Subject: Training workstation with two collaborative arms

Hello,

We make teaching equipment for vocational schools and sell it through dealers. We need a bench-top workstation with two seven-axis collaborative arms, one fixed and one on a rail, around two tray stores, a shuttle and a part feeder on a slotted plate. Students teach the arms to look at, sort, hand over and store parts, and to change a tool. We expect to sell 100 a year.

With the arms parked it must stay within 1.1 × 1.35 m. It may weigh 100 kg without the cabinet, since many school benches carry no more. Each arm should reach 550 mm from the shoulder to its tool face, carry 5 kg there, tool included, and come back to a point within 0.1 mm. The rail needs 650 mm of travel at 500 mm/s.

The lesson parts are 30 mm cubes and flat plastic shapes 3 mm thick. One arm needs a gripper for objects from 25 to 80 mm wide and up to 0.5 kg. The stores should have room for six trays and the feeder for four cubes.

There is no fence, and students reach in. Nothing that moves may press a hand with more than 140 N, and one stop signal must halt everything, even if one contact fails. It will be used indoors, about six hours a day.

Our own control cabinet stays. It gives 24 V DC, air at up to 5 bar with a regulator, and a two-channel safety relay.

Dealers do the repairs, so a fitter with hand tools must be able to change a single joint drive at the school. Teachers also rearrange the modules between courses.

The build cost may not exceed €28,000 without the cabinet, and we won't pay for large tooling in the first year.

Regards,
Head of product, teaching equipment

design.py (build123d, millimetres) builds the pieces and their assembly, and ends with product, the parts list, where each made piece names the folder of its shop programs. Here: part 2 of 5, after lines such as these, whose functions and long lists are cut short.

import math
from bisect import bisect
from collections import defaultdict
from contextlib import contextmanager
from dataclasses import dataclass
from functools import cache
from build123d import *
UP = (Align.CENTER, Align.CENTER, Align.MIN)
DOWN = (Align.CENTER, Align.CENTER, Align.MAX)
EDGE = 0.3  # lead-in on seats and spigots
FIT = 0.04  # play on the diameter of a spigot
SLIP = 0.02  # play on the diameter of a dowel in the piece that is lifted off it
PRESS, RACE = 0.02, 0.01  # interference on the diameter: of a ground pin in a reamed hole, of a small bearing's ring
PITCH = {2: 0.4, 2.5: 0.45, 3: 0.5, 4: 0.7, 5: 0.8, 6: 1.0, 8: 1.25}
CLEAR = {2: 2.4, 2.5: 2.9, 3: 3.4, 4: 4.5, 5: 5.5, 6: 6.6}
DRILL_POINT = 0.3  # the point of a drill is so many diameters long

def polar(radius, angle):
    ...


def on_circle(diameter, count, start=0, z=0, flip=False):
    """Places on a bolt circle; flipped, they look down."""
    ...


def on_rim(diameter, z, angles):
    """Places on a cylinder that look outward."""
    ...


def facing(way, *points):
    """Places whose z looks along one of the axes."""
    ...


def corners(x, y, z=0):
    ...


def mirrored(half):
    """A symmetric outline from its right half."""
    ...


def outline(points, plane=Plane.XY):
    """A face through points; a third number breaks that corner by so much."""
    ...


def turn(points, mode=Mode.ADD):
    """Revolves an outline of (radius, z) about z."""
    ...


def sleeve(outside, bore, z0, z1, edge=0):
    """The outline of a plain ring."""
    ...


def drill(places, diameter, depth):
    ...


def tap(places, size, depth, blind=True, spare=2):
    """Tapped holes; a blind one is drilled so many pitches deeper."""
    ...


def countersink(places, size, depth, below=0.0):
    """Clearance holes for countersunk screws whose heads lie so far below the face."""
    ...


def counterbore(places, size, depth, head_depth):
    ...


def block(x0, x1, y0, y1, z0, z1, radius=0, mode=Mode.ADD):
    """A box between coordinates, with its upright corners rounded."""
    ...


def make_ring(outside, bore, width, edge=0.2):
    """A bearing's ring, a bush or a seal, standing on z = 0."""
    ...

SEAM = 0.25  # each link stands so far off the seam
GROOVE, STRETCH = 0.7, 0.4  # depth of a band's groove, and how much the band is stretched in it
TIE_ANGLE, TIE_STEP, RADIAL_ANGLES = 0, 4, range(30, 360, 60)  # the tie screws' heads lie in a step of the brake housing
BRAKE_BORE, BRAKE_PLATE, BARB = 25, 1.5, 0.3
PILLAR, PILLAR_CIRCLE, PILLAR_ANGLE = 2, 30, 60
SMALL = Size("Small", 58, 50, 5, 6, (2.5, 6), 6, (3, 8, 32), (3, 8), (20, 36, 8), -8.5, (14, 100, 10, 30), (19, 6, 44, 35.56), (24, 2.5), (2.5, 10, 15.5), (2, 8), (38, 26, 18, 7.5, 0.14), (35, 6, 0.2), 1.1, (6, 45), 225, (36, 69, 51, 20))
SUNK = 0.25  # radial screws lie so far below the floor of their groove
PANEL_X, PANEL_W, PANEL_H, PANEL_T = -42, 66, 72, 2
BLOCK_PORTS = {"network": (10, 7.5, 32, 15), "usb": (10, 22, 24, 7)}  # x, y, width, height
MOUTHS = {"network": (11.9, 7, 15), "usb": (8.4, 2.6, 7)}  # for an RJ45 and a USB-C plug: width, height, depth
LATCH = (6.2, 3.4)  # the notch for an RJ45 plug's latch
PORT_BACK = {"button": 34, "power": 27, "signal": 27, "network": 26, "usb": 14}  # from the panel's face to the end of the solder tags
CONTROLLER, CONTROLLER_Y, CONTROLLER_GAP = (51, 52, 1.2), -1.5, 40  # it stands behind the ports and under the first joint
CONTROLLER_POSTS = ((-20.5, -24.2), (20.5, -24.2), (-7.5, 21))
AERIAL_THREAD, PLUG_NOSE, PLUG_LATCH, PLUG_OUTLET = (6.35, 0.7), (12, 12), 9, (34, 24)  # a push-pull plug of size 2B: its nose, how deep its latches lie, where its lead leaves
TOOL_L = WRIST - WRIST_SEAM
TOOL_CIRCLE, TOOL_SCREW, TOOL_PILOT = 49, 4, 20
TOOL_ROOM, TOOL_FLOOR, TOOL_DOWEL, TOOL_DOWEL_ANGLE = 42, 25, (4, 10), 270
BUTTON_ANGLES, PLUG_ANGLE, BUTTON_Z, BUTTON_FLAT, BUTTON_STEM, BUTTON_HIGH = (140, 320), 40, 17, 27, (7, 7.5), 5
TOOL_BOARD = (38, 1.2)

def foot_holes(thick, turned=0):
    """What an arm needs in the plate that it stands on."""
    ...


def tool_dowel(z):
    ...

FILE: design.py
def make_block_port(kind):
    """A snap-in panel socket with two mouths."""
    (width, height), (wide, high, deep), (latch, notch) = BLOCK_PORTS[kind][2:], MOUTHS[kind], LATCH
    rise = notch / 2 if kind == "network" else 0
    with BuildPart() as port:
        block(-width / 2, width / 2, -height / 2, height / 2, -PORT_BACK[kind], 0, 0.6)
        block(-width / 2 - 1, width / 2 + 1, -height / 2 - 0.8, height / 2 + 0.8, 0, 0.8)
        block(-width / 2 - 0.6, width / 2 + 0.6, -2, 2, -PANEL_T - 2, -PANEL_T)
        for x in (-width / 4, width / 4):
            block(x - wide / 2, x + wide / 2, rise - high / 2, rise + high / 2, -deep, 1, mode=Mode.SUBTRACT)
            if rise:
                block(x - latch / 2, x + latch / 2, -rise - high / 2, 0, -deep, 1, mode=Mode.SUBTRACT)
    return port.part


def make_aerial():
    """Stub aerial on an SMA bulkhead socket; z = 0 is the panel's face."""
    with BuildPart() as aerial:
        turn([(0, -8), (AERIAL_THREAD[0] / 2, -8), (AERIAL_THREAD[0] / 2, 0), (4.2, 0), (4.2, 6), (3, 6), (3, 10), (0, 10)])
        with Locations(*facing("+Y", (0, -4, 10))):
            Cone(3.9, 2.3, 54, align=UP)
    return aerial.part


def make_controller_board():
    width, height, thick = CONTROLLER
    with BuildPart() as board:
        block(-width / 2, width / 2, CONTROLLER_Y - height / 2, CONTROLLER_Y + height / 2, 0, thick, 2)
        drill([Pos(-x, y, thick) for x, y in CONTROLLER_POSTS], 2.7, thick)
    return board.part


def button_places():
    return on_rim(2 * BUTTON_FLAT, BUTTON_Z, BUTTON_ANGLES)


def make_tool_end():
    """Link 7: a cup on the last flange, with the tool face, the buttons for hand guiding and teaching, and the tool socket."""
    s, r = SMALL, SMALL.skin / 2
    with BuildPart() as end:
        turn([(s.d / 2, SEAM, EDGE), (r, SEAM, EDGE), (r, TOOL_L, 0.6), (TOOL_PILOT / 2, TOOL_L, EDGE), (TOOL_PILOT / 2, TOOL_L - 2.5), (0, TOOL_L - 2.5), (0, TOOL_FLOOR), (TOOL_ROOM / 2, TOOL_FLOOR), (TOOL_ROOM / 2, s.face), (s.d / 2, s.face)])
        with Locations(*button_places()):
            Box(14, 30, 3, align=UP, mode=Mode.SUBTRACT)
        drill(button_places(), BUTTON_STEM[0], 8)
        tap(on_rim(s.skin, BUTTON_Z, (PLUG_ANGLE,)), 8, 10, blind=False)
        tap(on_circle(TOOL_CIRCLE, 6, 0, TOOL_L), TOOL_SCREW, 7.5)
        drill([tool_dowel(TOOL_L)], TOOL_DOWEL[0] - PRESS, TOOL_DOWEL[1] / 2 + 1)
        tap(on_circle(PILLAR_CIRCLE, 2, 0, TOOL_FLOOR, flip=True), PILLAR, 3.7)
        countersink(on_rim(s.skin, s.row, RADIAL_ANGLES), s.radial[0], (s.skin - s.d) / 2 + 1, GROOVE + SUNK)
    return end.part


def make_tool_board():
    with BuildPart() as board:
        Cylinder(TOOL_BOARD[0] / 2, TOOL_BOARD[1], align=UP)
        drill(on_circle(PILLAR_CIRCLE, 2, 0, TOOL_BOARD[1]), 2.2, TOOL_BOARD[1])
    return board.part


def make_guide_button():
    """Its slit stem snaps behind the tool end's wall."""
    r, length = BUTTON_STEM[0] / 2 - 0.02, BUTTON_STEM[1]
    with BuildPart() as button:
        block(-6.8, 6.8, -8, 8, 0, BUTTON_HIGH, 1.5)
        turn([(0, 0), (r, 0), (r, 1.1 - length), (r + BARB, 1.1 - length), (r - 0.2, -length), (r - 0.8, -length), (r - 0.8, -1), (r - 1.6, -1), (r - 1.6, -length), (0, -length)])
        for angle in (0, 90):
            with Locations(Location((0, 0, -1), (0, 0, angle))):
                Box(10, 1, length, align=DOWN, mode=Mode.SUBTRACT)
        Cylinder(r - 1.6, length, align=DOWN)
    return button.part


def make_button_cap():
    with BuildPart() as cap:
        block(-6, 6, -7, 7, BUTTON_HIGH, BUTTON_HIGH + 1, 1.2)
    return cap.part


def make_tool_socket():
    with BuildPart() as socket:
        turn([(0, -8), (4, -8), (4, 0), (5, 0), (5, 2, 0.4), (4, 2), (4, 9, 0.4), (2.8, 9), (2.8, 3), (0, 3)])
    return socket.part


# ---------------------------------------------------------------- tools
# z = 0 is the arm's tool face

ADAPTER_T, TENON = 10, (14, 26, 14)
GRIPPER_HALF, GRIPPER_GAP = 12, 7.45  # from the middle plane to the outside, and to the cheek's inside
GRIPPER_OUTLINE = [(20, ADAPTER_T), (20, 74), (34, 90), (34, 99), (13, 109)]
GRIPPER_SCREWS = ((7, 17), (14.5, 64))
ACTUATOR = (12, 16, 26, 71)  # thick, wide, from, to
DRIVE_PIVOT, GUIDE_PIVOT, LINK_L, LINK_W, LINK_T = (22, 88), (8, 102), 48, 7, 3
OPEN, SWING = 43, 23  # the links lean out so far when open, and swing twice SWING
CROSS_Y, CROSS_PIN, PIVOT_PIN, KNUCKLE_T = 9, 2.5, 3, 8
CRANK = DRIVE_PIVOT[0] - CROSS_Y
CROSS_RISE = CRANK * math.tan(math.radians(SWING))
FINGER_L, FINGER_W, FINGER_T, FINGER_FACE = 89, 8, 12, -8.5  # from the drive link's pin
PAD, SPACER = (30, 1.5), (5, KNUCKLE_T + 0.4)  # a fingertip's rubber: length, thickness; the sleeve between a link's two plates: diameter, length
CAMERA_Y, CAMERA, LENS = 80.5, (29, 42), (30, 36)
CAMERA_FRONT, SEAT_BLOCK = 2, (30, 31, 14)  # the seat: width, from y, length
CAMERA_SCREWS, SEAT_SCREWS = (-10.4, -3.6), [(x, y) for x in (-9.5, 9.5) for y in (40, 57)]
SEAT_RECESS = (44.5, 52.5, 5, 1)  # between these screws: its two centres, width, depth
LIGHT, LIGHT_Z, LIGHT_PLATE_T, LIGHT_CIRCLE = (100, 50, 20), 26, 3, 86
LIGHT_SCREWS = ((-9, 40), (9, 40))
CHANGER, CHANGER_CIRCLE, CHANGER_NOSE, CHANGER_PORTS = (48, 17), 36, (20, 10), range(0, 360, 30)
PORT_SEAL, SEAL_PROUD, SEAL_CIRCLE, SEAL_ANGLES = (3.6, 2, 3), 0.6, 39, [angle for angle in CHANGER_PORTS if angle % 90]  # between the halves: outside, bore, length
CHANGER_PINS, CHANGER_PIN_L = {15: 4, -15: 3}, 4  # x and diameter of the two pins that let the halves meet in one way only
CHANGER_BALL, CHANGER_BALL_Z = 4.6, 4.5
LOCK_PORT, VACUUM_PORT = 150, 30  # on the robot's half
PLATE_PORT = -VACUUM_PORT  # the tool's half faces it, turned over about x: the ring light then hangs clear, beyond the fork's open side


def tool_disc(diameter):
    """The part of a tool that lies on the tool face, with its spigot and the hole for the dowel."""
    turn([(0, -2), ((TOOL_PILOT - FIT) / 2, -2), ((TOOL_PILOT - FIT) / 2, 0), (diameter / 2, 0), (diameter / 2, ADAPTER_T), (0, ADAPTER_T)])
    drill([tool_dowel(0) * Rot(180, 0, 0)], TOOL_DOWEL[0] + SLIP, TOOL_DOWEL[1] / 2 + 1)


def make_gripper_adapter():
    thick, wide, high = TENON
    with BuildPart() as adapter:
        tool_disc(60)
        block(-thick / 2, thick / 2, -wide / 2, wide / 2, ADAPTER_T, ADAPTER_T + high, 1)
        counterbore(on_circle(TOOL_CIRCLE, 6, 0, ADAPTER_T), TOOL_SCREW, ADAPTER_T, 4.3)
        drill(facing("+X", *((thick / 2, side * GRIPPER_SCREWS[0][0], GRIPPER_SCREWS[0][1]) for side in (-1, 1))), CLEAR[3], thick)
    return adapter.part


def make_gripper_half():
    """Two of these, face to face, clamp the adapter's tenon, shut the actuator in and carry the links' pins. Its y runs along the tool."""
    with BuildPart() as half:
        extrude(outline(mirrored(GRIPPER_OUTLINE)), -GRIPPER_HALF, dir=(0, 0, 1))
        block(-TENON[1] / 2 - 0.1, TENON[1] / 2 + 0.1, 0, ADAPTER_T + TENON[2] + 1.2, 0.03 - TENON[0] / 2, 0, 2.2, Mode.SUBTRACT)
        block(-ACTUATOR[1] / 2 - 0.05, ACTUATOR[1] / 2 + 0.05, ACTUATOR[2] + 1.45, ACTUATOR[3] + 0.05, -ACTUATOR[0] / 2 - 0.05, 0, 2.2, Mode.SUBTRACT)
        block(-3, 3, ACTUATOR[3] - 1, 80, -3, 0, mode=Mode.SUBTRACT)  # for the rod
        block(-25, 25, 33, 37.5, -1.6, 0, mode=Mode.SUBTRACT)  # for the lead
        block(-40, 40, ACTUATOR[3] + 3, 120, -GRIPPER_GAP, 0, mode=Mode.SUBTRACT)
        drill([Pos(side * x, y, 0) for side in (-1, 1) for x, y in (DRIVE_PIVOT, GUIDE_PIVOT)], PIVOT_PIN + 0.05, GRIPPER_HALF)
        tap([Pos(x, y, 0) for x, y in GRIPPER_SCREWS], 3, GRIPPER_HALF, blind=False)
        counterbore(facing("-Z", *((-x, y, -GRIPPER_HALF) for x, y in GRIPPER_SCREWS)), 3, GRIPPER_HALF, 3.2)
    return half.part


def make_actuator_case():
    thick, wide, low, high = ACTUATOR
    with BuildPart() as case:
        block(-wide / 2, wide / 2, low + 1.5, high, -thick / 2, thick / 2, 2.3)
        drill(facing("+Y", (0, high, 0)), 4.05, 30)
    return case.part


def make_actuator_rod():
    """z = 0 is the shoulder under its M3 end."""
    with BuildPart() as rod:
        Cylinder(2, 33, align=DOWN)
        Cylinder(1.5, 5, align=UP)
    return rod.part


def make_crosshead():
    with BuildPart() as head:
        block(-CROSS_Y - 3.5, CROSS_Y + 3.5, -3.5, 3.5, -KNUCKLE_T / 2, KNUCKLE_T / 2, 2)
        drill([Pos(side * CROSS_Y, 0, KNUCKLE_T / 2) for side in (-1, 1)], CROSS_PIN - PRESS, KNUCKLE_T)
        tap(facing("-Y", (0, -3.5, 0)), 3, 7, blind=False)
    return head.part


def crank_angle():
    """From the link to its crank."""
    return 90 + OPEN - SWING


def make_finger_link(driven):
    """One plate of a link, along +y from its pivot; the drive link has a slotted crank."""
    near, far = CRANK - 0.4, CRANK / math.cos(math.radians(SWING)) + 0.4
    with BuildPart() as link:
        with BuildSketch():
            SlotCenterPoint((0, LINK_L / 2), (0, LINK_L), LINK_W)
            if driven:
                SlotCenterPoint(polar(far / 2, 90 + crank_angle()), polar(far, 90 + crank_angle()), LINK_W - 0.6)
                SlotCenterPoint(polar((near + far) / 2, 90 + crank_angle()), polar(far, 90 + crank_angle()), CROSS_PIN + 0.06, mode=Mode.SUBTRACT)
        extrude(amount=LINK_T)
        drill([Pos(0, y, LINK_T) for y in (0, LINK_L)], PIVOT_PIN - PRESS, LINK_T)
    return link.part


def make_finger():
    """The origin is the drive link's pin; the gripping face looks toward -x."""
    inner = (GUIDE_PIVOT[0] - DRIVE_PIVOT[0], GUIDE_PIVOT[1] - DRIVE_PIVOT[1])
    with BuildPart() as finger:
        with BuildSketch(Plane.XY.offset(-KNUCKLE_T / 2)):
            SlotCenterPoint((inner[0] / 2, inner[1] / 2), inner, 8)
            Polygon((0, 0), (3.5, 0), (3.5, 24), (FINGER_FACE + FINGER_W, 30), (FINGER_FACE, 30), inner, align=None)
        extrude(amount=KNUCKLE_T)
        block(FINGER_FACE, FINGER_FACE + FINGER_W, 30, FINGER_L, -FINGER_T / 2, FINGER_T / 2)
        drill([Pos(*at, KNUCKLE_T / 2) for at in ((0, 0), inner)], SPACER[0] + 0.05, KNUCKLE_T)
    return finger.part


def make_finger_pad():
    length, thick = PAD
    with BuildPart() as pad:
        block(-FINGER_T / 2, FINGER_T / 2, -length, 0, 0, thick, 1)
    return pad.part


def make_spacer():
    """Bears the upper plate of a link while that is pressed on, and is the finger's bearing."""
    return make_ring(SPACER[0], PIVOT_PIN + 0.1, SPACER[1], 0)


def make_camera_bracket():
    width = SEAT_BLOCK[0]
    with BuildPart() as bracket:
        tool_disc(SMALL.skin)
        block(-width / 2, width / 2, 10, CAMERA_Y - LENS[0] / 2 - 1.5, 0, ADAPTER_T, 2)
        fillet(bracket.edges().filter_by(Axis.Z).filter_by(lambda edge: 20 < edge.center().Y < 29), 3.2)
        block(-width / 2, width / 2, 34, 46, ADAPTER_T, LIGHT_Z, 2)
        counterbore(on_circle(TOOL_CIRCLE, 6, 0, ADAPTER_T), TOOL_SCREW, ADAPTER_T, 4.3)
        for x, y in SEAT_SCREWS:
            tap(facing("-Z", (x, y, 0)), 4, 8 if y < 46 else ADAPTER_T, blind=y < 46)
        tap(on_circle(CHANGER_CIRCLE, 4, 45, ADAPTER_T), 3, ADAPTER_T, blind=False)
        tap([Pos(*at, LIGHT_Z) for at in LIGHT_SCREWS], 3, 7)
    return bracket.part


def make_camera_seat():
    width, low, length = SEAT_BLOCK
    high = CAMERA_Y - CAMERA[0] / 2
    with BuildPart() as seat:
        block(-width / 2, width / 2, low, high, -length, 0)
        counterbore(facing("-Z", *((*at, -length) for at in SEAT_SCREWS)), 4, length, 4.3)
        counterbore(facing("-Y", *((0, low, z) for z in CAMERA_SCREWS)), 3, high - low, 8)
        near, far, wide, deep = SEAT_RECESS
        with BuildSketch(Plane.XY.offset(-length)):
            SlotCenterPoint((0, (near + far) / 2), (0, far), wide)
        extrude(amount=deep, mode=Mode.SUBTRACT)
    return seat.part


def camera_threads():
    return facing("-Y", *((0, -CAMERA[0] / 2, z - CAMERA_FRONT) for z in CAMERA_SCREWS))


def make_camera():
    """29 mm industrial camera with a C mount at z = 0, and network and trigger sockets behind."""
    side, length = CAMERA
    with BuildPart() as camera:
        block(-side / 2, side / 2, -side / 2, side / 2, -length, 0, 1.5)
        drill([Pos(0, 0, 0)], 25.4, 5)
        drill(camera_threads(), 3, 4)
        block(-10, 5, -1, 11, -length, 10 - length, mode=Mode.SUBTRACT)
        with Locations((6, -7.5, -length)):
            Cylinder(4.5, 5, align=DOWN)
    return camera.part


def make_lens():
    r, length = LENS[0] / 2, LENS[1]
    with BuildPart() as lens:
        turn([(0, -4), (12.7, -4), (12.7, 0), (r - 1, 0), (r - 1, 4), (r, 4), (r, 14), (r - 0.6, 14), (r - 0.6, 17), (r, 17), (r, length, 0.5), (r - 3, length), (r - 4, length - 3), (0, length - 2)])
    return lens.part


def make_light_plate():
    with BuildPart() as plate:
        turn(sleeve(LIGHT[0], LENS[0] + 6, 0, LIGHT_PLATE_T))
        drill(on_circle(LIGHT_CIRCLE, 8, 0, LIGHT_PLATE_T), CLEAR[3], LIGHT_PLATE_T)
        countersink([Pos(x, y - CAMERA_Y, LIGHT_PLATE_T) for x, y in LIGHT_SCREWS], 3, LIGHT_PLATE_T, 0.1)
    return plate.part


def make_ring_light():
    outside, bore, high = LIGHT
    with BuildPart() as light:
        turn([(bore / 2, 0), (outside / 2, 0, 0.5), (outside / 2, high, 1), (outside / 2 - 4, high), (bore / 2 + 3, high - 7), (bore / 2, high - 7)])
        drill(on_circle(LIGHT_CIRCLE, 4, 45, flip=True), 3, 6)
    return light.part


def seal_places(z):
    return [Pos(*polar(SEAL_CIRCLE / 2, angle), z) for angle in SEAL_ANGLES]


def make_changer(master):
    """Either half of the ball-lock tool changer, with air ports round its rim; of their passages only the vacuum's is drawn"""
    (outside, high), (nose, length) = CHANGER, CHANGER_NOSE
    vacuum = [Pos(*polar(SEAL_CIRCLE / 2, VACUUM_PORT if master else PLATE_PORT), high)]
    with BuildPart() as half:
        turn(sleeve(outside, 0, 0, high, 0.8))
        if master:
            turn([(0, high), (nose / 2, high), (nose / 2, high + length, 2), (0, high + length)])
            balls = on_rim(nose, high + CHANGER_BALL_Z, range(30, 360, 60))
            drill(balls, CHANGER_BALL + 0.4, 1.6)
            with Locations(*(at * Pos(0, 0, -CHANGER_BALL / 2 - 0.1) for at in balls)):  # unlocked, the balls lie within the nose
                Sphere(CHANGER_BALL / 2)
            for x, diameter in CHANGER_PINS.items():
                drill([Pos(x, 0, high)], diameter + 0.1, CHANGER_PIN_L + 1)
            drill(vacuum, PORT_SEAL[1], high / 2)
        else:
            drill([Pos(0, 0, high)], nose + 0.1, length + 1)
            turn([(nose / 2 + out, high - CHANGER_BALL_Z + z) for out, z in ((0, 2), (1.2, 0.8), (1.2, -0.8), (0, -2))], Mode.SUBTRACT)  # the balls' race
            for x, diameter in CHANGER_PINS.items():
                with Locations((x, 0, high)):
                    Cylinder(diameter / 2, CHANGER_PIN_L, align=UP)
            chamfer(half.edges().group_by(Axis.Z)[-1], 0.8)
            drill(seal_places(high), PORT_SEAL[0], PORT_SEAL[2] - SEAL_PROUD)
            drill(vacuum, PORT_SEAL[1], high - 1.5)
            drill(on_rim(SEAL_CIRCLE, 3, (PLATE_PORT,)), 1.8, SEAL_CIRCLE / 2)
            drill([Rot(180, 0, 0)], 4, 4.5)
        counterbore(on_circle(CHANGER_CIRCLE, 4, 45, high), 3, high, 5)
        drill(on_rim(outside, high / 2, [angle for angle in CHANGER_PORTS if master or angle != PLATE_PORT % 360]), 5, 5)
    return half.part


def make_air_elbow():
    """M5 push-in elbow for 4 mm tube; the tube leaves along +x."""
    with BuildPart() as elbow:
        turn([(1, -3.5), (2.5, -3.5), (2.5, 0), (4, 0), (4, 4), (3.5, 4), (3.5, 13, 1), (0, 13), (0, 9), (1, 9)])
        with Locations(*facing("+X", (0, 0, 8.5))):
            Cylinder(4, 14, align=UP)
            Cylinder(1, 14, align=UP, mode=Mode.SUBTRACT)
        drill(facing("+X", (14, 0, 8.5)), 4, 9)
        drill([Pos(0, 0, 9)], 2, 12.5)
    return elbow.part


# ---------------------------------------------------------------- table and stands

TABLE = (1000, 1200, 20)
PLANK_W, SLOT_PITCH, STRIP_T = 200, 20, 3
SLOT, SLOT_LIP, SLOT_W, SLOT_DEEP = 6.2, 2.2, 11, 6.8  # slot 6, for M5 slot nuts
PORT_Z, STRIP_SCREWS = 7, (30, 170)  # screw ports of a plank
BAR, BAR_Y, BAR_SLOTS = (950, 40, 12), (120, 440, 760, 1080), (40, 160)  # cross bars under the planks, and a plank's two slots for them
TABLE_TOP = BAR[2] + TABLE[2]
FOOT_PLATE_T, POST_D, POST_L, TOP_T, MARGIN = 5, 12, 150, 6, 8
DECK = TABLE_TOP + FOOT_PLATE_T + POST_L + TOP_T  # height of the stands' tops
TRAY, TRAY_T, NEST = 76, 15, 77
TRAY_NOTCH = (32, 5, 5.5)  # for a fingertip, under one edge: width, depth, height
POCKET, POCKET_X, POCKET_RELIEF, POCKET_LEAD = (32, 8), -9, 7, 1.5  # a tray's pocket: side, depth; its corners are drilled out and its mouth is chamfered
BARREL_SENSOR = (8, 1, 26)  # M8 x 1 switches that look up through a stand's top: thread, pitch, length


@dataclass(frozen=True)
class Stand:
    name: str
    at: tuple
    span: tuple  # between the posts
    clamps: tuple  # x of the table slots that it is screwed to
    window: tuple = None  # in the foot


SHAPE_STAND = Stand("Shape board", (181, 362), (156, 156), (150, 210))
FEEDER_STAND = Stand("Feeder", (396, 418), (156, 306), (370, 430), (24, 200))
SHUTTLE_STAND = Stand("Shuttle", (524, 671), (436, 124), (370, 690))
FLAT_STAND = Stand("Flat store", (700, 373), (106, 396), (690, 710), (24, 320))
ROTARY_STAND = Stand("Rotary store", (620, 967), (234, 234), (570, 670))
ARM_AT, ARM_PLATE, ARM_CLAMPS = (120, 662), (124, 124, 10), corners(100, 104)
STATION_SOCKET, SOCKET_AT, SOCKET_EARS = (124, 28, 36), (920, 1178), 140


def slot_half(top):
    """The right half of a T-slot in a face at that height."""
    return [(SLOT / 2, top), (SLOT / 2, top - SLOT_LIP), (SLOT_W / 2, top - SLOT_LIP), (SLOT_W / 2, top - 4.4), (SLOT / 2, top - SLOT_DEEP)]


def plank_section():
    height = TABLE[2]
    with BuildSketch(mode=Mode.PRIVATE) as profile:
        Rectangle(PLANK_W, height, align=(Align.MIN, Align.MIN))
        with Locations(*((x, 0) for x in range(SLOT_PITCH // 2, PLANK_W, SLOT_PITCH))):
            Polygon(*mirrored(slot_half(height)[::-1]), align=None, mode=Mode.SUBTRACT)
        with Locations(*((x, PORT_Z) for x in range(SLOT_PITCH // 2, PLANK_W, SLOT_PITCH))):
            Circle(2.1, mode=Mode.SUBTRACT)
        with Locations(*((x, 0) for x in range(SLOT_PITCH, PLANK_W, SLOT_PITCH) if x not in BAR_SLOTS)):  # chambers
            Polygon(*mirrored([(5.6, 2.4), (5.6, 11), (2.2, 14.5), (2.2, 17.6)]), align=None, mode=Mode.SUBTRACT)
        with Locations(*((x, 0) for x in BAR_SLOTS)):
            Polygon(*mirrored([(x, -z) for x, z in slot_half(0)]), align=None, mode=Mode.SUBTRACT)
            Polygon(*mirrored([(5.6, 9), (5.6, 11), (2.2, 14.5), (2.2, 17.6)]), align=None, mode=Mode.SUBTRACT)
        with Locations((0, height / 2), (PLANK_W, height / 2)):
            Rectangle(6, SLOT, mode=Mode.SUBTRACT)
    return profile.sketch


def make_plank():
    length = TABLE[1] - 2 * STRIP_T
    with BuildPart() as plank:
        extrude(Plane.XZ * plank_section(), length, dir=(0, 1, 0))
        drill(facing("-Y", *((x, 0, PORT_Z) for x in STRIP_SCREWS)) + facing("+Y", *((x, length, PORT_Z) for x in STRIP_SCREWS)), 5, 12)
    return plank.part


def strip_screws():
    return [(x + k * PLANK_W - TABLE[0] / 2, PORT_Z) for k in range(TABLE[0] // PLANK_W) for x in STRIP_SCREWS]


def make_end_strip():
    """Closes the planks' slots."""
    with BuildPart() as strip:
        block(-TABLE[0] / 2, TABLE[0] / 2, 0, TABLE[2], 0, STRIP_T)
        countersink([Pos(*at, STRIP_T) for at in strip_screws()], 5, STRIP_T)
    return strip.part


def bar_screws():
    return [(x + k * PLANK_W - TABLE[0] / 2, 0, 0) for k in range(TABLE[0] // PLANK_W) for x in BAR_SLOTS]


def make_cross_bar():
    """Four of them join the planks into one plate, and stand on the bench."""
    length, width, thick = BAR
    with BuildPart() as bar:
        block(-length / 2, length / 2, -width / 2, width / 2, 0, thick)
        countersink(facing("-Z", *bar_screws()), 5, thick, 0.2)
    return bar.part


def make_slot_nut():
    """z = 0 is the table's face; the slot runs along y."""
    with BuildPart() as nut:
        extrude(outline(mirrored([(2.9, -6.2), (5, -4.2), (5, -SLOT_LIP), (2.95, -SLOT_LIP), (2.95, -1)]), Plane.XZ), 5, both=True)
        drill([Pos(0, 0, 0)], 5, 8)
    return nut.part


def make_post():
    with BuildPart() as post:
        turn(sleeve(POST_D, 0, 0, POST_L, EDGE))
        tap([Pos(0, 0, POST_L), Rot(180, 0, 0)], 5, 11)
    return post.part


def stand_plate(stand, z0, z1):
    x, y = stand.span[0] / 2 + MARGIN, stand.span[1] / 2 + MARGIN
    block(-x, x, -y, y, z0, z1, 3)


def make_foot(stand):
    """Slots along all edges let the stand be clamped anywhere."""
    (x, y), clamps = stand.span, [at - stand.at[0] for at in stand.clamps]
    with BuildPart() as foot:
        stand_plate(stand, 0, FOOT_PLATE_T)
        with BuildSketch():
            runs = [(0, 2 * max(map(abs, clamps)) + 30)] if x < 300 else [(side * max(clamps), 70) for side in (-1, 1)]
            for middle, length in runs:
                with Locations((middle, -y / 2 + 2), (middle, y / 2 - 2)):
                    SlotOverall(length, CLEAR[5])
            with Locations(*((i * (x / 2 - 2), j * y / 4 * (y > 300)) for i in (-1, 1) for j in ((-1, 1) if y > 300 else (0,)))):
                SlotOverall(70, CLEAR[5], rotation=90)
            if stand.window:
                RectangleRounded(*stand.window, 5)
        extrude(amount=FOOT_PLATE_T, mode=Mode.SUBTRACT)
        countersink(facing("-Z", *corners(x, y)), 5, FOOT_PLATE_T, 0.1)
    return foot.part


def deck(stand):
    """A stand's top plate; z = 0 is its upper face."""
    stand_plate(stand, -TOP_T, 0)
    drill([Pos(*at) for at in corners(*stand.span)], CLEAR[5], TOP_T)


def make_arm_plate():
    x, y, thick = ARM_PLATE
    with BuildPart() as plate:
        block(-x / 2, x / 2, -y / 2, y / 2, 0, thick, 3)
        countersink([Pos(x, y, thick) for x, y, _ in ARM_CLAMPS], 5, thick, 0.1)
        foot_holes(thick)
    return plate.part


def socket_ears(z):
    return [Pos(side * SOCKET_EARS / 2, 0, z) for side in (-1, 1)]


def make_station_socket():
    """The leads of the rail, its arm and the stands end here, behind the rail; its mouth takes the cabinet's plug."""
    length, width, high = STATION_SOCKET
    with BuildPart() as socket:
        block(-length / 2, length / 2, -width / 2, width / 2, 0, high, 3)
        block(-SOCKET_EARS / 2 - 7, SOCKET_EARS / 2 + 7, -7, 7, 0, FOOT_PLATE_T, 4)
        block(8 - length / 2, length / 2 - 8, width / 2 - 10, width / 2, 5, high - 5, mode=Mode.SUBTRACT)
        drill(socket_ears(FOOT_PLATE_T), CLEAR[5], FOOT_PLATE_T)
    return socket.part


def make_tray():
    """Its pocket carries one 30 mm workpiece; the small one beside it is for a tag."""
    side, deep = POCKET
    with BuildPart() as tray:
        block(-TRAY / 2, TRAY / 2, -TRAY / 2, TRAY / 2, 0, TRAY_T, 4)
        block(POCKET_X - side / 2, POCKET_X + side / 2, -side / 2, side / 2, TRAY_T - deep, TRAY_T, mode=Mode.SUBTRACT)
        with BuildSketch(Plane.XY.offset(TRAY_T)):
            with Locations((POCKET_X, 0)):
                Rectangle(side + 2 * POCKET_LEAD, side + 2 * POCKET_LEAD)
        extrude(amount=-POCKET_LEAD, taper=45, mode=Mode.SUBTRACT)
        drill([Pos(POCKET_X + x, y, z) for x, y, z in corners(side, side, TRAY_T)], POCKET_RELIEF, deep)
        block(17, 27, -17, 17, TRAY_T - 3, TRAY_T, 3.2, Mode.SUBTRACT)
        block(-TRAY, TRAY_NOTCH[1] - TRAY / 2, -TRAY_NOTCH[0] / 2, TRAY_NOTCH[0] / 2, 0, TRAY_NOTCH[2], 3.2, Mode.SUBTRACT)
    return tray.part


def make_barrel_sensor(proud):
    """With its lock nut under a stand's top, whose face is z = 0."""
    thread, _, length = BARREL_SENSOR
    with BuildPart() as sensor:
        turn(sleeve(thread, 0, proud - length, proud, EDGE))
        with BuildSketch(Plane.XY.offset(-TOP_T)):
            RegularPolygon(6.5, 6, major_radius=False)
        extrude(amount=-4)
    return sensor.part


# ---------------------------------------------------------------- shape board, flat store, rotary store, tool stand

SHAPE_T, SHAPE_SUNK = 3, 1.5
VEES, RINGS = ((-26, 12), (26, 12)), ((-34, -49), (34, -49))
FLAT_NESTS, FLAT_PITCH, FRAME = 4, 96, (96, 386, 3)
ROTARY_CASE, ROTARY_MOTOR, ROTARY_TABLE = (85, 20, 70), (57, 76, -30), (66, 23, 36)  # side, height, hole pitch; side, length, offset; diameter, height, bolt circle
LEAD_NOTCH = (12, 16)  # beside the motor's window, for its lead: width, reach
DISC_D, DISC_T, DISC_NEST, DISC_SCREWS, HUB = 294, 5, 88, 250, (48, 10, 20)
KNOB, KNOB_AT = (10, 18, 4, 10), polar(140, -6)  # on the disc's rim: diameter, height, stud, its length
TOOL_STAND_AT, TOOL_SPAN, TOOL_BAR, PROFILE = (180, 918), 220, (244, 30), 20

FORK, FORK_NOTCHES, FORK_SCREWS = (180, -50, 32, 6), (-50, 50), ((-20, 0), (20, 0))  # width, from y, to y, thickness
SPARE_Y, SPARE_SHANK, SPARE_FLANGE, SPANNER_HOLE = -29, (21, 62), (44, 5), (3.2, 3)
FORK_SEAT, FORK_LEAD, FORK_PIN = 4, 1, (3, 8)  # a tool's flange lies in a chamfered recess whose floor is so high, on a pin that clocks it
FORK_POCKET = (70, 18, 3)  # across each recess: length, width, radius
CUP, CUP_ROOM, FACE_SEAL = (8, 9.5, 5), (12, 7), (12.2, 1.15)  # suction cup: diameter, height, thread; its room in the stem; the O-ring's seat under the changer


def vee(play=0.0):
    with BuildSketch(mode=Mode.PRIVATE) as shape:
        Polygon(*mirrored([(9, -29), (24.5, 29), (12, 29), (0, -16)]), align=None)
        fillet(shape.vertices(), 2.2)
        if play:
            offset(amount=play)
    return shape.sketch


def ring_shape(play=0.0):
    with BuildSketch(mode=Mode.PRIVATE) as shape:
        Circle(24 + play)
        Circle(15 - play, mode=Mode.SUBTRACT)
    return shape.sketch


def make_shape(shape):
    with BuildPart() as piece:
        extrude(shape, SHAPE_T)
    return piece.part


def make_shape_board():
    with BuildPart() as board:
        deck(SHAPE_STAND)
        for shape, places in ((vee(0.15), VEES), (ring_shape(0.15), RINGS)):
            for at in places:
                extrude(Pos(*at) * shape, SHAPE_SUNK, dir=(0, 0, -1), mode=Mode.SUBTRACT)
    return board.part


def flat_nests():
    return [(k - (FLAT_NESTS - 1) / 2) * FLAT_PITCH for k in range(FLAT_NESTS)]


def frame_screws():
    bars = [(k - 1) * FLAT_PITCH for k in range(FLAT_NESTS - 1)] + [side * (FRAME[1] / 2 - 5) for side in (-1, 1)]
    return [(side * 27, y) for side in (-1, 1) for y in bars] + [(side * (FRAME[0] / 2 - 4.7), y) for side in (-1, 1) for y in flat_nests()]


def make_flat_store_top():
    with BuildPart() as top:
        deck(FLAT_STAND)
        tap([Pos(*at) for at in frame_screws()], 3, TOP_T, blind=False)
    return top.part


def make_nest_frame():
    width, length, thick = FRAME
    with BuildPart() as frame:
        block(-width / 2, width / 2, -length / 2, length / 2, 0, thick, 4)
        for y in flat_nests():
            block(-NEST / 2, NEST / 2, y - NEST / 2, y + NEST / 2, 0, thick, 3, Mode.SUBTRACT)
        drill([Pos(*at, thick) for at in frame_screws()], CLEAR[3], thick)
    return frame.part


def rotary_screws(z):
    return [Pos(x, y - 12, z) for x, y, _ in corners(ROTARY_CASE[2], ROTARY_CASE[2] + 24)]


def make_rotary_store_top():
    side, _, y = ROTARY_MOTOR
    with BuildPart() as top:
        deck(ROTARY_STAND)
        block(-side / 2 - 1, side / 2 + 1, y - side / 2 - 1, y + side / 2 + 1, -TOP_T, 0, 3, Mode.SUBTRACT)
        block(-LEAD_NOTCH[0] / 2, LEAD_NOTCH[0] / 2, y, y + side / 2 + LEAD_NOTCH[1], -TOP_T, 0, 3, Mode.SUBTRACT)
        tap(rotary_screws(0), 5, TOP_T, blind=False)
    return top.part


def make_rotary_case():
    """Hollow rotary table with its NEMA 23 stepper below."""
    (side, high, _), (motor, length, y) = ROTARY_CASE, ROTARY_MOTOR
    with BuildPart() as case:
        block(-side / 2, side / 2, -side / 2 - 24, side / 2, 0, high, 5)
        block(-motor / 2, motor / 2, y - motor / 2, y + motor / 2, -length, 0, 5)
        drill([Pos(0, 0, high)], ROTARY_TABLE[0] + 0.06, high - 4)
        turn(sleeve(ROTARY_TABLE[0] + 6, 0, 4, 9), Mode.SUBTRACT)
        counterbore(rotary_screws(high), 5, high, 5.5)
    return case.part


def make_rotary_output():
    diameter, high, circle = ROTARY_TABLE
    with BuildPart() as table:
        turn([(HUB[2] / 2, 4.03), (diameter / 2 + 2.9, 4.03), (diameter / 2 + 2.9, 8.97), (diameter / 2, 8.97), (diameter / 2, high, 0.5), (HUB[2] / 2, high, EDGE)])
        drill(on_circle(circle, 4, 45, high), 4, 9)
    return table.part


def disc_plate(diameter):
    turn(sleeve(diameter, HUB[2] + 0.2, 0, DISC_T))
    drill(on_circle(ROTARY_TABLE[2], 4, 45, DISC_T), CLEAR[4], DISC_T)


def make_carrier_disc():
    with BuildPart() as disc:
        disc_plate(DISC_D - 4)
        tap(on_circle(DISC_SCREWS, 4, 45, DISC_T), 3, DISC_T, blind=False)
        tap([Pos(*KNOB_AT, DISC_T)], KNOB[2], DISC_T, blind=False)
    return disc.part


def make_nest_disc():
    with BuildPart() as disc:
        disc_plate(DISC_D)
        with BuildSketch():
            with PolarLocations(DISC_NEST, 4):
                RectangleRounded(NEST, NEST, 3)
            with PolarLocations(DISC_NEST - NEST / 2, 4):  # notches for a finger
                RectangleRounded(24, 24, 4)
        extrude(amount=DISC_T, mode=Mode.SUBTRACT)
        countersink(on_circle(DISC_SCREWS, 4, 45, DISC_T), 3, DISC_T, 0.1)
        drill([Pos(*KNOB_AT, DISC_T)], CLEAR[KNOB[2]], DISC_T)
    return disc.part


def make_knob():
    diameter, high, stud, length = KNOB
    with BuildPart() as knob:
        turn([(0, -length), (stud / 2, -length), (stud / 2, 0), (diameter / 2 - 1, 0), (diameter / 2 - 1, high / 3), (diameter / 2, high / 2), (diameter / 2, high, 2), (0, high)])
    return knob.part


def make_disc_hub():
    outside, high, spigot = HUB
    with BuildPart() as hub:
        turn([(0, -2 * DISC_T - 3), ((spigot - FIT) / 2, -2 * DISC_T - 3, 0.5), ((spigot - FIT) / 2, 0), (outside / 2, 0), (outside / 2, high, 1), (13, high), (13, high + 2.5, 1), (0, high + 2.5)])
        counterbore(on_circle(ROTARY_TABLE[2], 4, 45, high), 4, high, 6.5)
    return hub.part


def profile_section():
    """20 x 20 slotted profile."""
    slot = [(3.1, 10), (3.1, 8.2), (5.5, 8.2), (5.5, 6.8), (2.7, 4)]
    with BuildSketch(mode=Mode.PRIVATE) as profile:
        RectangleRounded(PROFILE, PROFILE, 1)
        with PolarLocations(0, 4):
            Polygon(*mirrored(slot[::-1]), align=None, mode=Mode.SUBTRACT)
        Circle(2.1, mode=Mode.SUBTRACT)
    return profile.sketch


def make_profile_post():
    with BuildPart() as post:
        extrude(profile_section(), POST_L)
        drill([Pos(0, 0, POST_L), Rot(180, 0, 0)], 5, 12)
    return post.part


def make_tool_stand_foot():
    length, width = TOOL_BAR
    with BuildPart() as foot:
        block(-length / 2, length / 2, -width / 2, width / 2, 0, FOOT_PLATE_T, 3)
        with BuildSketch():
            with Locations(*((x, 0) for x in FORK_NOTCHES)):
                SlotOverall(50, CLEAR[5])
        extrude(amount=FOOT_PLATE_T, mode=Mode.SUBTRACT)
        countersink(facing("-Z", *((side * TOOL_SPAN / 2, 0, 0) for side in (-1, 1))), 5, FOOT_PLATE_T, 0.1)
    return foot.part


def make_tool_stand_top():
    length, width = TOOL_BAR
    with BuildPart() as top:
        block(-length / 2, length / 2, -width / 2, width / 2, -TOP_T, 0, 3)
        drill([Pos(side * TOOL_SPAN / 2, 0, 0) for side in (-1, 1)], CLEAR[5], TOP_T)
        tap([Pos(*at) for at in FORK_SCREWS], 4, TOP_T, blind=False)
    return top.part


def fork_pin(z):
    return Pos(CHANGER_CIRCLE / 2, 0, z)


def make_tool_fork():
    (width, near, far, thick), r = FORK, SPARE_FLANGE[0] / 2 + 0.2
    with BuildPart() as fork:
        block(-width / 2, width / 2, near, far, 0, thick, 3)
        with BuildSketch():
            with Locations(*((x, SPARE_Y - 20) for x in FORK_NOTCHES)):
                SlotCenterToCenter(40, SPARE_SHANK[0] + 1, rotation=90)
        extrude(amount=thick, mode=Mode.SUBTRACT)
        seats = [Pos(x, SPARE_Y, thick) for x in FORK_NOTCHES]
        drill(seats, 2 * r, thick - FORK_SEAT)
        with Locations(*seats):
            Cone(r, r + FORK_LEAD, FORK_LEAD, align=DOWN, mode=Mode.SUBTRACT)
        with BuildSketch(*seats):
            RectangleRounded(*FORK_POCKET)
        extrude(amount=FORK_SEAT - thick, mode=Mode.SUBTRACT)
        drill([at * fork_pin(0) for at in seats], FORK_PIN[0] - 0.05, thick)
        countersink([Pos(*at, thick) for at in FORK_SCREWS], 4, thick, 0.1)
    return fork.part


def spanner_holes(below=0):
    return [at for z in (10, 19) for at in on_rim(SPARE_SHANK[0] - 2 * below, z - SPARE_SHANK[1], (270,))]


def make_suction_stem():
    """The tool for the flat shapes; it hangs in the fork under its changer plate, whose vacuum comes down its bore."""
    (shank, length), (flange, thick), (room, deep), (seal, squeezed) = SPARE_SHANK, SPARE_FLANGE, CUP_ROOM, FACE_SEAL
    bore = CUP[2] - PITCH[CUP[2]]
    with BuildPart() as stem:
        turn([(room / 2, -length), (shank / 2, -length, 0.6), (shank / 2, 0), (flange / 2, 0, EDGE), (flange / 2, thick, EDGE), (seal / 2, thick), (seal / 2, thick - squeezed),
              (bore / 2, thick - squeezed), (bore / 2, deep - length), (room / 2, deep - length)])
        tap(facing("-Z", (0, 0, deep - length)), CUP[2], 7, blind=False)
        tap(on_circle(CHANGER_CIRCLE, 4, 45, thick), 3, thick, blind=False)
        drill([fork_pin(thick)], FORK_PIN[0] + 0.2, thick)
        drill(spanner_holes(), *SPANNER_HOLE)
        with Locations(*spanner_holes(SPANNER_HOLE[1])):
            Cone(0, SPANNER_HOLE[0] / 2, DRILL_POINT * SPANNER_HOLE[0], align=DOWN, mode=Mode.SUBTRACT)
    return stem.part


def make_suction_cup():
    """On its M5 nipple; z = 0 is the shoulder, and the lip looks toward +z."""
    diameter, high, thread = CUP
    with BuildPart() as cup:
        turn([(1, -4.5), (thread / 2, -4.5), (thread / 2, 0), (3.5, 0), (3.5, 3), (2.4, 3), (2.4, high - 2.2), (diameter / 2, high - 0.3), (diameter / 2, high), (1, high - 2)])
    return cup.part


# ---------------------------------------------------------------- shuttle and feeder
# z = 0 is the stand's top

END_BLOCK, END_SPAN, SHUTTLE_Z = (22, 90, 47), 378, 25  # between the blocks' inner faces; height of rods and cylinder
ROD_D, ROD_Y, ROD_SUNK, END_SCREW_Y = 12, 32, 6, 17
BARREL_D, BARREL_BORE, SLIDER, SLIDER_FLANGE = 21.6, 20, (32, 60), (46, 4)
O_RING, O_GROOVE = (9, 1.5), (9.6, 2)  # on the cylinder's spigots, squeezed by a fifth
SHUTTLE, SHUTTLE_AT, SHUTTLE_STROKE = (72, 88, 2, 48), -148, 293
BUSH, BUSH_SEAT = (16.03, 12.04, 20), 16  # the bush is sold oversize for an H7 seat, and closes to this bore in it
ABSORBER_AT, ABSORBER_THREAD, END_SCREW_SUNK = (28, 39), (8, 1), 4
SWITCH_Y, SWITCH_PROUD, SWITCH_REACH = 30, SHUTTLE[2] - 0.5, (SHUTTLE[0] - BARREL_SENSOR[0]) / 2  # the carriage's leading edge covers a switch as it reaches its stop
SHUTTLE_SWITCHES = ((SHUTTLE_AT - SWITCH_REACH, SWITCH_Y), (SHUTTLE_AT + SHUTTLE_STROKE + SWITCH_REACH, SWITCH_Y))
FEEDER_SENSORS = (-21, 57)  # a workpiece under the tower, and on the chute
SHUTTLE_NEST, NEST_SCREWS = (108, 92, 8, 2), corners(50, 40)
CHANNEL, CHANNEL_Y, CHANNEL_FLOOR, CHUTE = (48, 40, 32), (-153, 9), 9, (76, 4, 37)  # width, height, inner width; from, to; the chute's end, thickness and width
CHUTE_GUIDE, CHUTE_STOP = (64, 3), (72.5, 8)  # end and height of its side guides; face and height of the wall that stops the workpiece
CHANNEL_SCREWS, LID_T, LID_SCREWS = (-135, -60), 4, (-143, -61)
TOWER, TOWER_Y, TOWER_SOCKET, SIGHT_SLOT = (38, 3, 122), -21, (60, 22), (78, 10, 64)
CYLINDER_Z, CYLINDER_PLATE, CYLINDER, PUSH = 22, 8, (16, 17.3, 20, 152), 80  # nose thread, barrel, caps, length; ISO 6432, bore 16
CYLINDER_SWITCHES, SWITCH_BODY, SWITCH_BAND = (-26, -106), (6, 6, 20), (8, 0.8)  # places along the barrel; width, height, length; width, thickness
PUSHER, ROD_NUT, ROD_NUT_AT = (31.4, 97.5, 29), (6, 10, 3), 22.5  # a thin nut locks the pusher on the rod


def make_shuttle_top():
    with BuildPart() as top:
        deck(SHUTTLE_STAND)
        tap([Pos(*at) for at in corners(END_SPAN + END_BLOCK[0], 2 * END_SCREW_Y)], 4, TOP_T, blind=False)
        tap([Pos(*at) for at in SHUTTLE_SWITCHES], BARREL_SENSOR[0], TOP_T, blind=False)
    return top.part


def make_end_block():
    """x = 0 is its inner face."""
    thick, width, high = END_BLOCK
    with BuildPart() as end:
        block(-thick, 0, -width / 2, width / 2, 0, high)
        seats = facing("+X", *((0, y, SHUTTLE_Z) for y in (-ROD_Y, 0, ROD_Y)))
        drill(seats, ROD_D, ROD_SUNK)
        with Locations(*seats):
            Cone(ROD_D / 2, ROD_D / 2 + 0.6, 0.6, align=DOWN, mode=Mode.SUBTRACT)
        counterbore(facing("-X", *((-thick, y, SHUTTLE_Z) for y in (-ROD_Y, ROD_Y))), 5, thick, 6)
        tap(facing("-X", (-thick, 0, SHUTTLE_Z)), 5, thick, blind=False)  # air port
        tap(facing("-X", (-thick, *ABSORBER_AT)), ABSORBER_THREAD[0], thick, blind=False)
        counterbore([Pos(-thick / 2, side * END_SCREW_Y, high) for side in (-1, 1)], 4, high, END_SCREW_SUNK)
    return end.part


def guide_rod_ends():
    return [Pos(0, 0, END_SPAN + 2 * ROD_SUNK), Rot(180, 0, 0)]


def make_guide_rod():
    with BuildPart() as rod:
        turn(sleeve(ROD_D - 0.01, 0, 0, END_SPAN + 2 * ROD_SUNK, 0.5))
        drill(guide_rod_ends(), 5, 13)
    return rod.part


def make_rodless_barrel():
    """Magnet-coupled rodless cylinder with 0.2 of end play between the blocks; the air enters through its end spigots, and the piston isn't drawn"""
    spigot, floor, near, far = (ROD_D - FIT) / 2, O_GROOVE[0] / 2, (O_GROOVE[1] - ROD_SUNK) / 2, -(O_GROOVE[1] + ROD_SUNK) / 2
    end = [(BARREL_BORE / 2, 4), (1.5, 4), (1.5, 0.1 - ROD_SUNK), (spigot, 0.1 - ROD_SUNK, 0.5), (spigot, far), (floor, far), (floor, near), (spigot, near), (spigot, 0.1), (BARREL_D / 2, 0.1)]
    with BuildPart() as barrel:
        turn([*end, *((r, END_SPAN - z, *edge) for r, z, *edge in reversed(end))])
    return barrel.part


def slider_screws(z):
    return on_circle(SLIDER_FLANGE[0] - 7, 2, 90, z)


def make_rodless_slider():
    with BuildPart() as slider:
        turn(sleeve(SLIDER[0] - FIT, BARREL_D + 0.1, -SLIDER[1], 0))
        with BuildSketch():
            SlotOverall(SLIDER_FLANGE[0], SLIDER[0] + 4, rotation=90)
            Circle(BARREL_D / 2 + 0.05, mode=Mode.SUBTRACT)
        extrude(amount=SLIDER_FLANGE[1])
        drill(slider_screws(SLIDER_FLANGE[1]), CLEAR[3], SLIDER_FLANGE[1])
    return slider.part


def make_shuttle_carriage():
    """z = 0 is its +x face, x runs down and y across."""
    length, width, low, high = SHUTTLE
    with BuildPart() as carriage:
        block(SHUTTLE_Z - high, SHUTTLE_Z - low, -width / 2, width / 2, -length, 0)
        drill([Pos(0, 0, 0)], SLIDER[0], length)
        drill([Pos(0, side * ROD_Y, 0) for side in (-1, 1)], BUSH_SEAT, length)
        tap(slider_screws(0), 3, 8)
        tap(facing("-X", *((SHUTTLE_Z - high, y, x - length / 2) for x, y, _ in NEST_SCREWS)), 4, 8)
    return carriage.part


def make_shuttle_nest():
    length, width, thick, deep = SHUTTLE_NEST
    with BuildPart() as nest:
        block(-length / 2, length / 2, -width / 2, width / 2, 0, thick, 6)
        block(-NEST / 2, NEST / 2, -NEST / 2, NEST / 2, thick - deep, thick, 4.2, Mode.SUBTRACT)
        countersink([Pos(x, y, thick - deep) for x, y, _ in NEST_SCREWS], 4, thick, 0.2)
    return nest.part


def make_absorber(inside, outside):
    """M8 shock absorber with its lock nut, standing so far out of the block's faces; z = 0 is the outer one. Its plunger is drawn pushed home"""
    tip = -END_BLOCK[0] - inside
    with BuildPart() as absorber:
        turn([(0, tip), (3.3, tip), (3.3, tip + 4), (4, tip + 4), (4, outside, 0.6), (0, outside)])
        with BuildSketch():
            RegularPolygon(6, 6, major_radius=False)
        extrude(amount=4)
    return absorber.part


def make_feeder_top():
    with BuildPart() as top:
        deck(FEEDER_STAND)
        tap([Pos(0, y) for y in CHANNEL_SCREWS], 5, TOP_T, blind=False)
        tap([Pos(0, y) for y in FEEDER_SENSORS], BARREL_SENSOR[0], TOP_T, blind=False)
    return top.part


def wall_places(ys, z):
    return [Pos(side * (CHANNEL[0] + CHANNEL[2]) / 4, y, z) for side in (-1, 1) for y in ys]


def socket_screws(z):
    return wall_places([TOWER_Y + side * (TOWER_SOCKET[0] / 2 - 5) for side in (-1, 1)], z)


def cylinder_plate_screws(y):
    return facing("-Y", *((side * (CHANNEL[0] + CHANNEL[2]) / 4, y, z) for side in (-1, 1) for z in (6, 24)))


def make_feeder_channel():
    """The pusher runs in it, and its floor goes on as the chute, where the workpiece lies between low guides against a wall to be picked up."""
    (width, high, inner), (end, thick, wide), mouth = CHANNEL, CHUTE, CHANNEL_Y[1]
    with BuildPart() as channel:
        block(-width / 2, width / 2, *CHANNEL_Y, 0, high)
        block(-wide / 2, wide / 2, mouth, end, CHANNEL_FLOOR - thick, CHANNEL_FLOOR + CHUTE_GUIDE[1])
        fillet(channel.edges().filter_by(Axis.Z).filter_by(lambda edge: abs(edge.center().Y - mouth) < 0.1 and abs(edge.center().X) < wide / 2 + 1), 4.1)
        block(-inner / 2, inner / 2, CHANNEL_Y[0], end, CHANNEL_FLOOR, high, mode=Mode.SUBTRACT)
        block(-wide, wide, CHUTE_GUIDE[0], end, CHANNEL_FLOOR, high, mode=Mode.SUBTRACT)
        block(-wide / 2, wide / 2, CHUTE_STOP[0], end, CHANNEL_FLOOR, CHANNEL_FLOOR + CHUTE_STOP[1])
        drill([Pos(0, y, CHANNEL_FLOOR) for y in FEEDER_SENSORS], BARREL_SENSOR[0] + 0.5, CHANNEL_FLOOR)
        counterbore([Pos(0, y, CHANNEL_FLOOR) for y in CHANNEL_SCREWS], 5, CHANNEL_FLOOR, 5.3)
        tap(wall_places(LID_SCREWS, high) + socket_screws(high) + cylinder_plate_screws(CHANNEL_Y[0]), 3, 9)
    return channel.part


def make_feeder_lid():
    with BuildPart() as lid:
        block(-CHANNEL[0] / 2, CHANNEL[0] / 2, CHANNEL_Y[0], TOWER_Y - TOWER_SOCKET[0] / 2 - 0.3, 0, LID_T)
        countersink(wall_places(LID_SCREWS, LID_T), 3, LID_T, 0.1)
    return lid.part


def make_cylinder_plate():
    """Lies along the feeder's x and z; its own z looks toward the cylinder."""
    with BuildPart() as plate:
        block(-CHANNEL[0] / 2, CHANNEL[0] / 2, 0, CHANNEL[1] + LID_T, 0, CYLINDER_PLATE, 1)
        drill([Pos(0, CYLINDER_Z, CYLINDER_PLATE)], CYLINDER[0], CYLINDER_PLATE)  # M16 x 1.5
        counterbore([Pos(at.position.X, at.position.Z, CYLINDER_PLATE) for at in cylinder_plate_screws(0)], 3, CYLINDER_PLATE, 3.3)
    return plate.part


def tower_screws(width):
    return facing("+X", (width / 2, 0, TOWER_SOCKET[1] / 2)) + facing("-X", (-width / 2, 0, TOWER_SOCKET[1] / 2))


def make_tower_socket():
    length, high = TOWER_SOCKET
    with BuildPart() as socket:
        block(-CHANNEL[0] / 2, CHANNEL[0] / 2, -length / 2, length / 2, 0, high, 1)
        block(-TOWER[0] / 2 - 0.1, TOWER[0] / 2 + 0.1, -TOWER[0] / 2 - 0.1, TOWER[0] / 2 + 0.1, 0, high, 3.1, Mode.SUBTRACT)
        counterbore([Pos(0, -TOWER_Y) * at for at in socket_screws(high)], 3, high, 3.3)
        drill(tower_screws(CHANNEL[0]), CLEAR[3], 6)
    return socket.part


def make_tower():
    """Square tube that holds a stack of workpieces, with sight slots."""
    side, wall, high = TOWER
    with BuildPart() as tower:
        block(-side / 2, side / 2, -side / 2, side / 2, 0, high, 3.2)
        block(wall - side / 2, side / 2 - wall, wall - side / 2, side / 2 - wall, 0, high, mode=Mode.SUBTRACT)
        for plane in (Plane.XZ, Plane.YZ):
            with BuildSketch(plane):
                with Locations((0, SIGHT_SLOT[2])):
                    SlotOverall(*SIGHT_SLOT[:2], rotation=90)
            extrude(amount=side, both=True, mode=Mode.SUBTRACT)
        tap(tower_screws(side), 3, wall, blind=False)
    return tower.part


def cylinder_ports():
    return facing("-X", *((-CYLINDER[2] / 2, 0, z) for z in (-7, 7 - CYLINDER[3] + 22)))


def make_cylinder_body():
    """z = 0 is the shoulder behind the nose."""
    nose, barrel, cap, length = (v / 2 for v in CYLINDER)
    rear = 22 - 2 * length
    with BuildPart() as body:
        turn([(3.02, 17), (nose, 17, 0.8), (nose, 0), (cap, 0), (cap, -14), (barrel, -14), (barrel, rear + 14), (cap, rear + 14), (cap, rear), (nose, rear), (nose, rear - 18, 0.8),
              (4, rear - 18), (4, rear - 30, 1), (0, rear - 30), (0, rear + 14), (8, rear + 14), (8, -14), (3.02, -14)])
        drill(cylinder_ports(), 5, 4.5)
        drill(cylinder_ports(), 2, 9)
        drill([Pos(0, 0, rear + 15)], 2, 9)
    return body.part


def make_cylinder_rod():
    with BuildPart() as rod:
        turn([(0, 38), (3, 38, 0.5), (3, -PUSH - 14), (7.97, -PUSH - 14), (7.97, 36 - CYLINDER[3]), (0, 36 - CYLINDER[3])])
    return rod.part


def make_cylinder_switch():
    """Reed switch under the barrel; it reads the piston's magnet."""
    (width, high, length), r = SWITCH_BODY, CYLINDER[1] / 2
    with BuildPart() as switch:
        block(-width / 2, width / 2, r - 1, r + high, -length / 2, length / 2)
        drill([Pos(0, 0, length / 2)], 2 * r, length)
    return switch.part


def make_switch_band():
    """It is drawn tight round the barrel and the switch."""
    (width, high, _), r, (band, thick) = SWITCH_BODY, CYLINDER[1] / 2, SWITCH_BAND
    leaves = math.degrees(math.atan2(r + high, width / 2) - math.acos(r / math.hypot(width / 2, r + high)))
    x, y = polar(r, leaves)
    with BuildPart() as strap:
        with BuildSketch():
            with BuildLine():
                Polyline((x, y), (width / 2, r + high), (-width / 2, r + high), (-x, y))
                ThreePointArc((-x, y), (0, -r), (x, y))
            inside = make_face()
            offset(amount=thick)
            add(inside, mode=Mode.SUBTRACT)
        extrude(amount=band / 2, both=True)
    return strap.part


def make_pusher():
    """Pushes the lowest workpiece out and holds up the stack meanwhile; y = 0 is its rear face."""
    width, length, high = PUSHER
    with BuildPart() as pusher:
        block(-width / 2, width / 2, 0, length, CHANNEL_FLOOR + 0.3, CHANNEL_FLOOR + high, 2)
        tap(facing("-Y", (0, 0, CYLINDER_Z)), ROD_NUT[0], 18)
    return pusher.part


# ---------------------------------------------------------------- rail
# x = 0 is its middle, y the table's

RAIL_X, RAIL_AT, RAIL_TRAVEL, RAIL_ARM_TURN = 910, 885, (-598, 152), 180  # beyond each end of the travel lie 19 more, in which the brake stops the carriage
BED, BED_Y, BED_FLOOR, BED_WALL = (120, 50), (150, 1130), 14, 3.5
BED_CLAMPS, BED_ENDS, COVER_ENDS = (230, 510, 790, 1070), ((-52, 7), (52, 7)), ((-39, 72.5), (39, 72.5))
BED_DOWEL, BED_DOWELS = (5, 10), ((-30, 7), (30, 7))  # they put the two end pieces on the screw's axis
COVER, COVER_Z, COVER_T, COVER_BEVEL = 106, (66, 80), 2.5, (13, 5)
END_HIGH, END_WAIST = 84, (46, 54)  # the end pieces narrow from the bed to the cover between these heights
GUIDE_X, GUIDE_Z, GUIDE_Y, GUIDE_PITCH = 37.5, 13, (198, 1128), 60  # size 15 profile rail
GUIDE_ROOM = 0.2  # in its seat; each rail is pushed against the inner wall
GUIDE, GUIDE_BLOCK, BLOCK_Y, BLOCK_HOLES = (15, 15, 28), (34, 61.4, 39.4), 35, corners(26, 26)
SCREW_Z, SCREW_D, SCREW_LEAD, BALL_NUT = 38, 16, 20, (28, 47, 48, 40, 10, 38)  # body, its length, flange, flats, thickness, bolt circle
SUPPORT, SUPPORT_Y, SUPPORT_HOLES = (60, 25, 43), 169, corners(46, 13)  # BK12; its seat is milled with those of the guides
CARRIAGE, WING_Z, CHEEK, CARRIAGE_PLATE = (144, 132), (53, 62), (10, 82), (110, 8)
NUT_Y = CARRIAGE[1] / 2 - BALL_NUT[4]
DRIVE_END, STEP_Y, MOTOR_Y, IDLE_END, SCREW_BEARING = 114, 106, 111, 1154, (10, 26, 8)
RAIL_BRAKE, BRAKE_CIRCLE, BRAKE_HUB = (56, 14.5), 46, (12, 15)  # on the screw's idle end: diameter, length; its hub's bore and length
SERVO, SERVO_CIRCLE = (60, 84.5, 50, 14, 30), 70  # flange, length, spigot, shaft, its length
SERVO_ROTOR = (26, -57.5, -15)  # diameter, and its two ends from the flange's face
SERVO_RECESS = (64, 8.2)  # the servo's flange lies within the drive end's step: width, corner radius
COUPLING, COUPLING_Y, HUB_L, HUB_SCREW, COUPLING_ROOM = (30, 34), 121, 13, 10.5, 14.5  # the last is the bore between its hubs
BUFFER = (10, 8, 4, 6)  # diameter, height, stud and its length; two at each end stand behind the limit switches
MOTOR_BOX, BOX_Z, SHEET = (96, 24), (5, 82), 1.5  # width, near end
SENSOR, SENSOR_Y, SENSOR_Z, FLAG = (10, 28, 14), (282, 1060), 22, (26, 9, 8, 2)  # the flag: width, place on the carriage, lower edge, thickness
DUCT_D, DUCT_X, DUCT_Z, SERVO_LEADS = 9, 11, 6.5, {-1: 7.5, 1: 6}  # two ducts in the bed's floor; side and diameter of the motor's lead and of the encoder's
ARCH_W, DRIVE_ARCH, IDLE_ARCH, ARCH_R = 36, 11.5, 18, 8.2  # the leads pass under the end pieces through open arches; the idle end's opens into the brake's room
SERVO_OUTLET = (10, 14, 66)  # on each side of the servo: how far it stands out, its side, its middle behind the flange
CHAIN, CHAIN_ROOM, CHAIN_R = (27, 15), (20, 10.5), 28  # the energy chain behind the bed: outside, inside, bend radius
CHAIN_X, CHAIN_Y, CHAIN_RUN, CHAIN_END = 75, -100, 400, (20, 29)  # its moving end on the carriage; both straight runs together; an end link and its tongue
CHAIN_FLOOR = (CHAIN[1] - CHAIN_ROOM[1]) / 2
CHAIN_SCREWS = [(5, y, CHAIN_FLOOR) for y in (8, 22)]
CHAIN_LEAD, CHAIN_LANES = 3.6, {"power": (-8, -4), "signal": (0, 4, 8)}  # five leads side by side, which bend at 7.8 diameters
BRACKET_T, BRACKET_SCREWS = 6, [((CARRIAGE[0] - CHEEK[0]) / 2, y) for y in (-56, -36)]
BRACKET_Z = 2 * CHAIN_R - BRACKET_T


def bed_section(floor=BED_FLOOR):
    half, high = BED[0] / 2, BED[1]
    with BuildSketch(mode=Mode.PRIVATE) as profile:
        Polygon(*mirrored([(half, 0), (half, 28), (half - 1, 29), (half, 30), (half, high - 2), (half - 2, high), (half - BED_WALL, high), (half - BED_WALL, floor + 3), (half - BED_WALL - 3, floor),
                           (10, floor), (8.5, floor - 1.5)]), align=None)
        with Locations((-DUCT_X, DUCT_Z), (DUCT_X, DUCT_Z)):
            Circle(DUCT_D / 2, mode=Mode.SUBTRACT)
    return profile.sketch


def guide_screws():
    return range(GUIDE_Y[0] + (GUIDE_Y[1] - GUIDE_Y[0]) % GUIDE_PITCH // 2, GUIDE_Y[1], GUIDE_PITCH)


def support_screws(z):
    return [Pos(x, SUPPORT_Y + SUPPORT[1] / 2 + y, z) for x, y, _ in SUPPORT_HOLES]


def sensor_screws(y, x):
    return facing("-X", *((x, y + side * 9, SENSOR_Z) for side in (-1, 1)))


def end_places(points, near=BED_Y[0], far=BED_Y[1]):
    return facing("-Y", *((x, near, z) for x, z in points)), facing("+Y", *((x, far, z) for x, z in points))


def make_rail_bed():
    with BuildPart() as bed:
        extrude(Plane.XZ.offset(-BED_Y[0]) * bed_section(), BED_Y[1] - BED_Y[0], dir=(0, 1, 0))
        for side in (-1, 1):  # seats of the guides
            middle, half = side * (GUIDE_X + GUIDE_ROOM / 2), (GUIDE[0] + GUIDE_ROOM) / 2
            block(middle - half, middle + half, *BED_Y, GUIDE_Z, BED_FLOOR, mode=Mode.SUBTRACT)
        tap([Pos(side * GUIDE_X, y, GUIDE_Z) for side in (-1, 1) for y in guide_screws()], 4, GUIDE_Z, blind=False)
        block(-GUIDE_X, GUIDE_X, BED_Y[0], GUIDE_Y[0], GUIDE_Z, BED_FLOOR, mode=Mode.SUBTRACT)  # seat of the screw's support
        tap(support_screws(GUIDE_Z), 5, GUIDE_Z, blind=False)
        drill(sum(end_places(BED_DOWELS), []), BED_DOWEL[0] - PRESS, BED_DOWEL[1] / 2 + 1)
        countersink([Pos(side * SLOT_PITCH, y, BED_FLOOR) for side in (-1, 1) for y in BED_CLAMPS], 5, BED_FLOOR, 0.1)
        tap(sum(end_places(BED_ENDS), []), 4, 12)
        tap([at for y in SENSOR_Y for at in sensor_screws(y, -BED[0] / 2)], 3, BED_WALL, blind=False)
    return bed.part


def cover_section():
    half, (low, high), (across, down), (port, _) = COVER / 2, COVER_Z, COVER_BEVEL, COVER_ENDS[1]
    with BuildSketch(mode=Mode.PRIVATE) as profile:
        Polygon(*mirrored([(port - 4, high - COVER_T), (port - 4, low + 2.5), (port + 4, low + 2.5), (port + 4, high - 4), (half - COVER_T, high - down - 1.8), (half - COVER_T, low), (half, low),
                           (half, high - down), (half - across, high)]), align=None)
        with Locations(*COVER_ENDS):
            Circle(1.65, mode=Mode.SUBTRACT)
    return profile.sketch


def make_rail_cover():
    with BuildPart() as cover:
        extrude(Plane.XZ.offset(-BED_Y[0]) * cover_section(), BED_Y[1] - BED_Y[0], dir=(0, 1, 0))
        drill(sum(end_places(COVER_ENDS), []), 4, 12)
    return cover.part
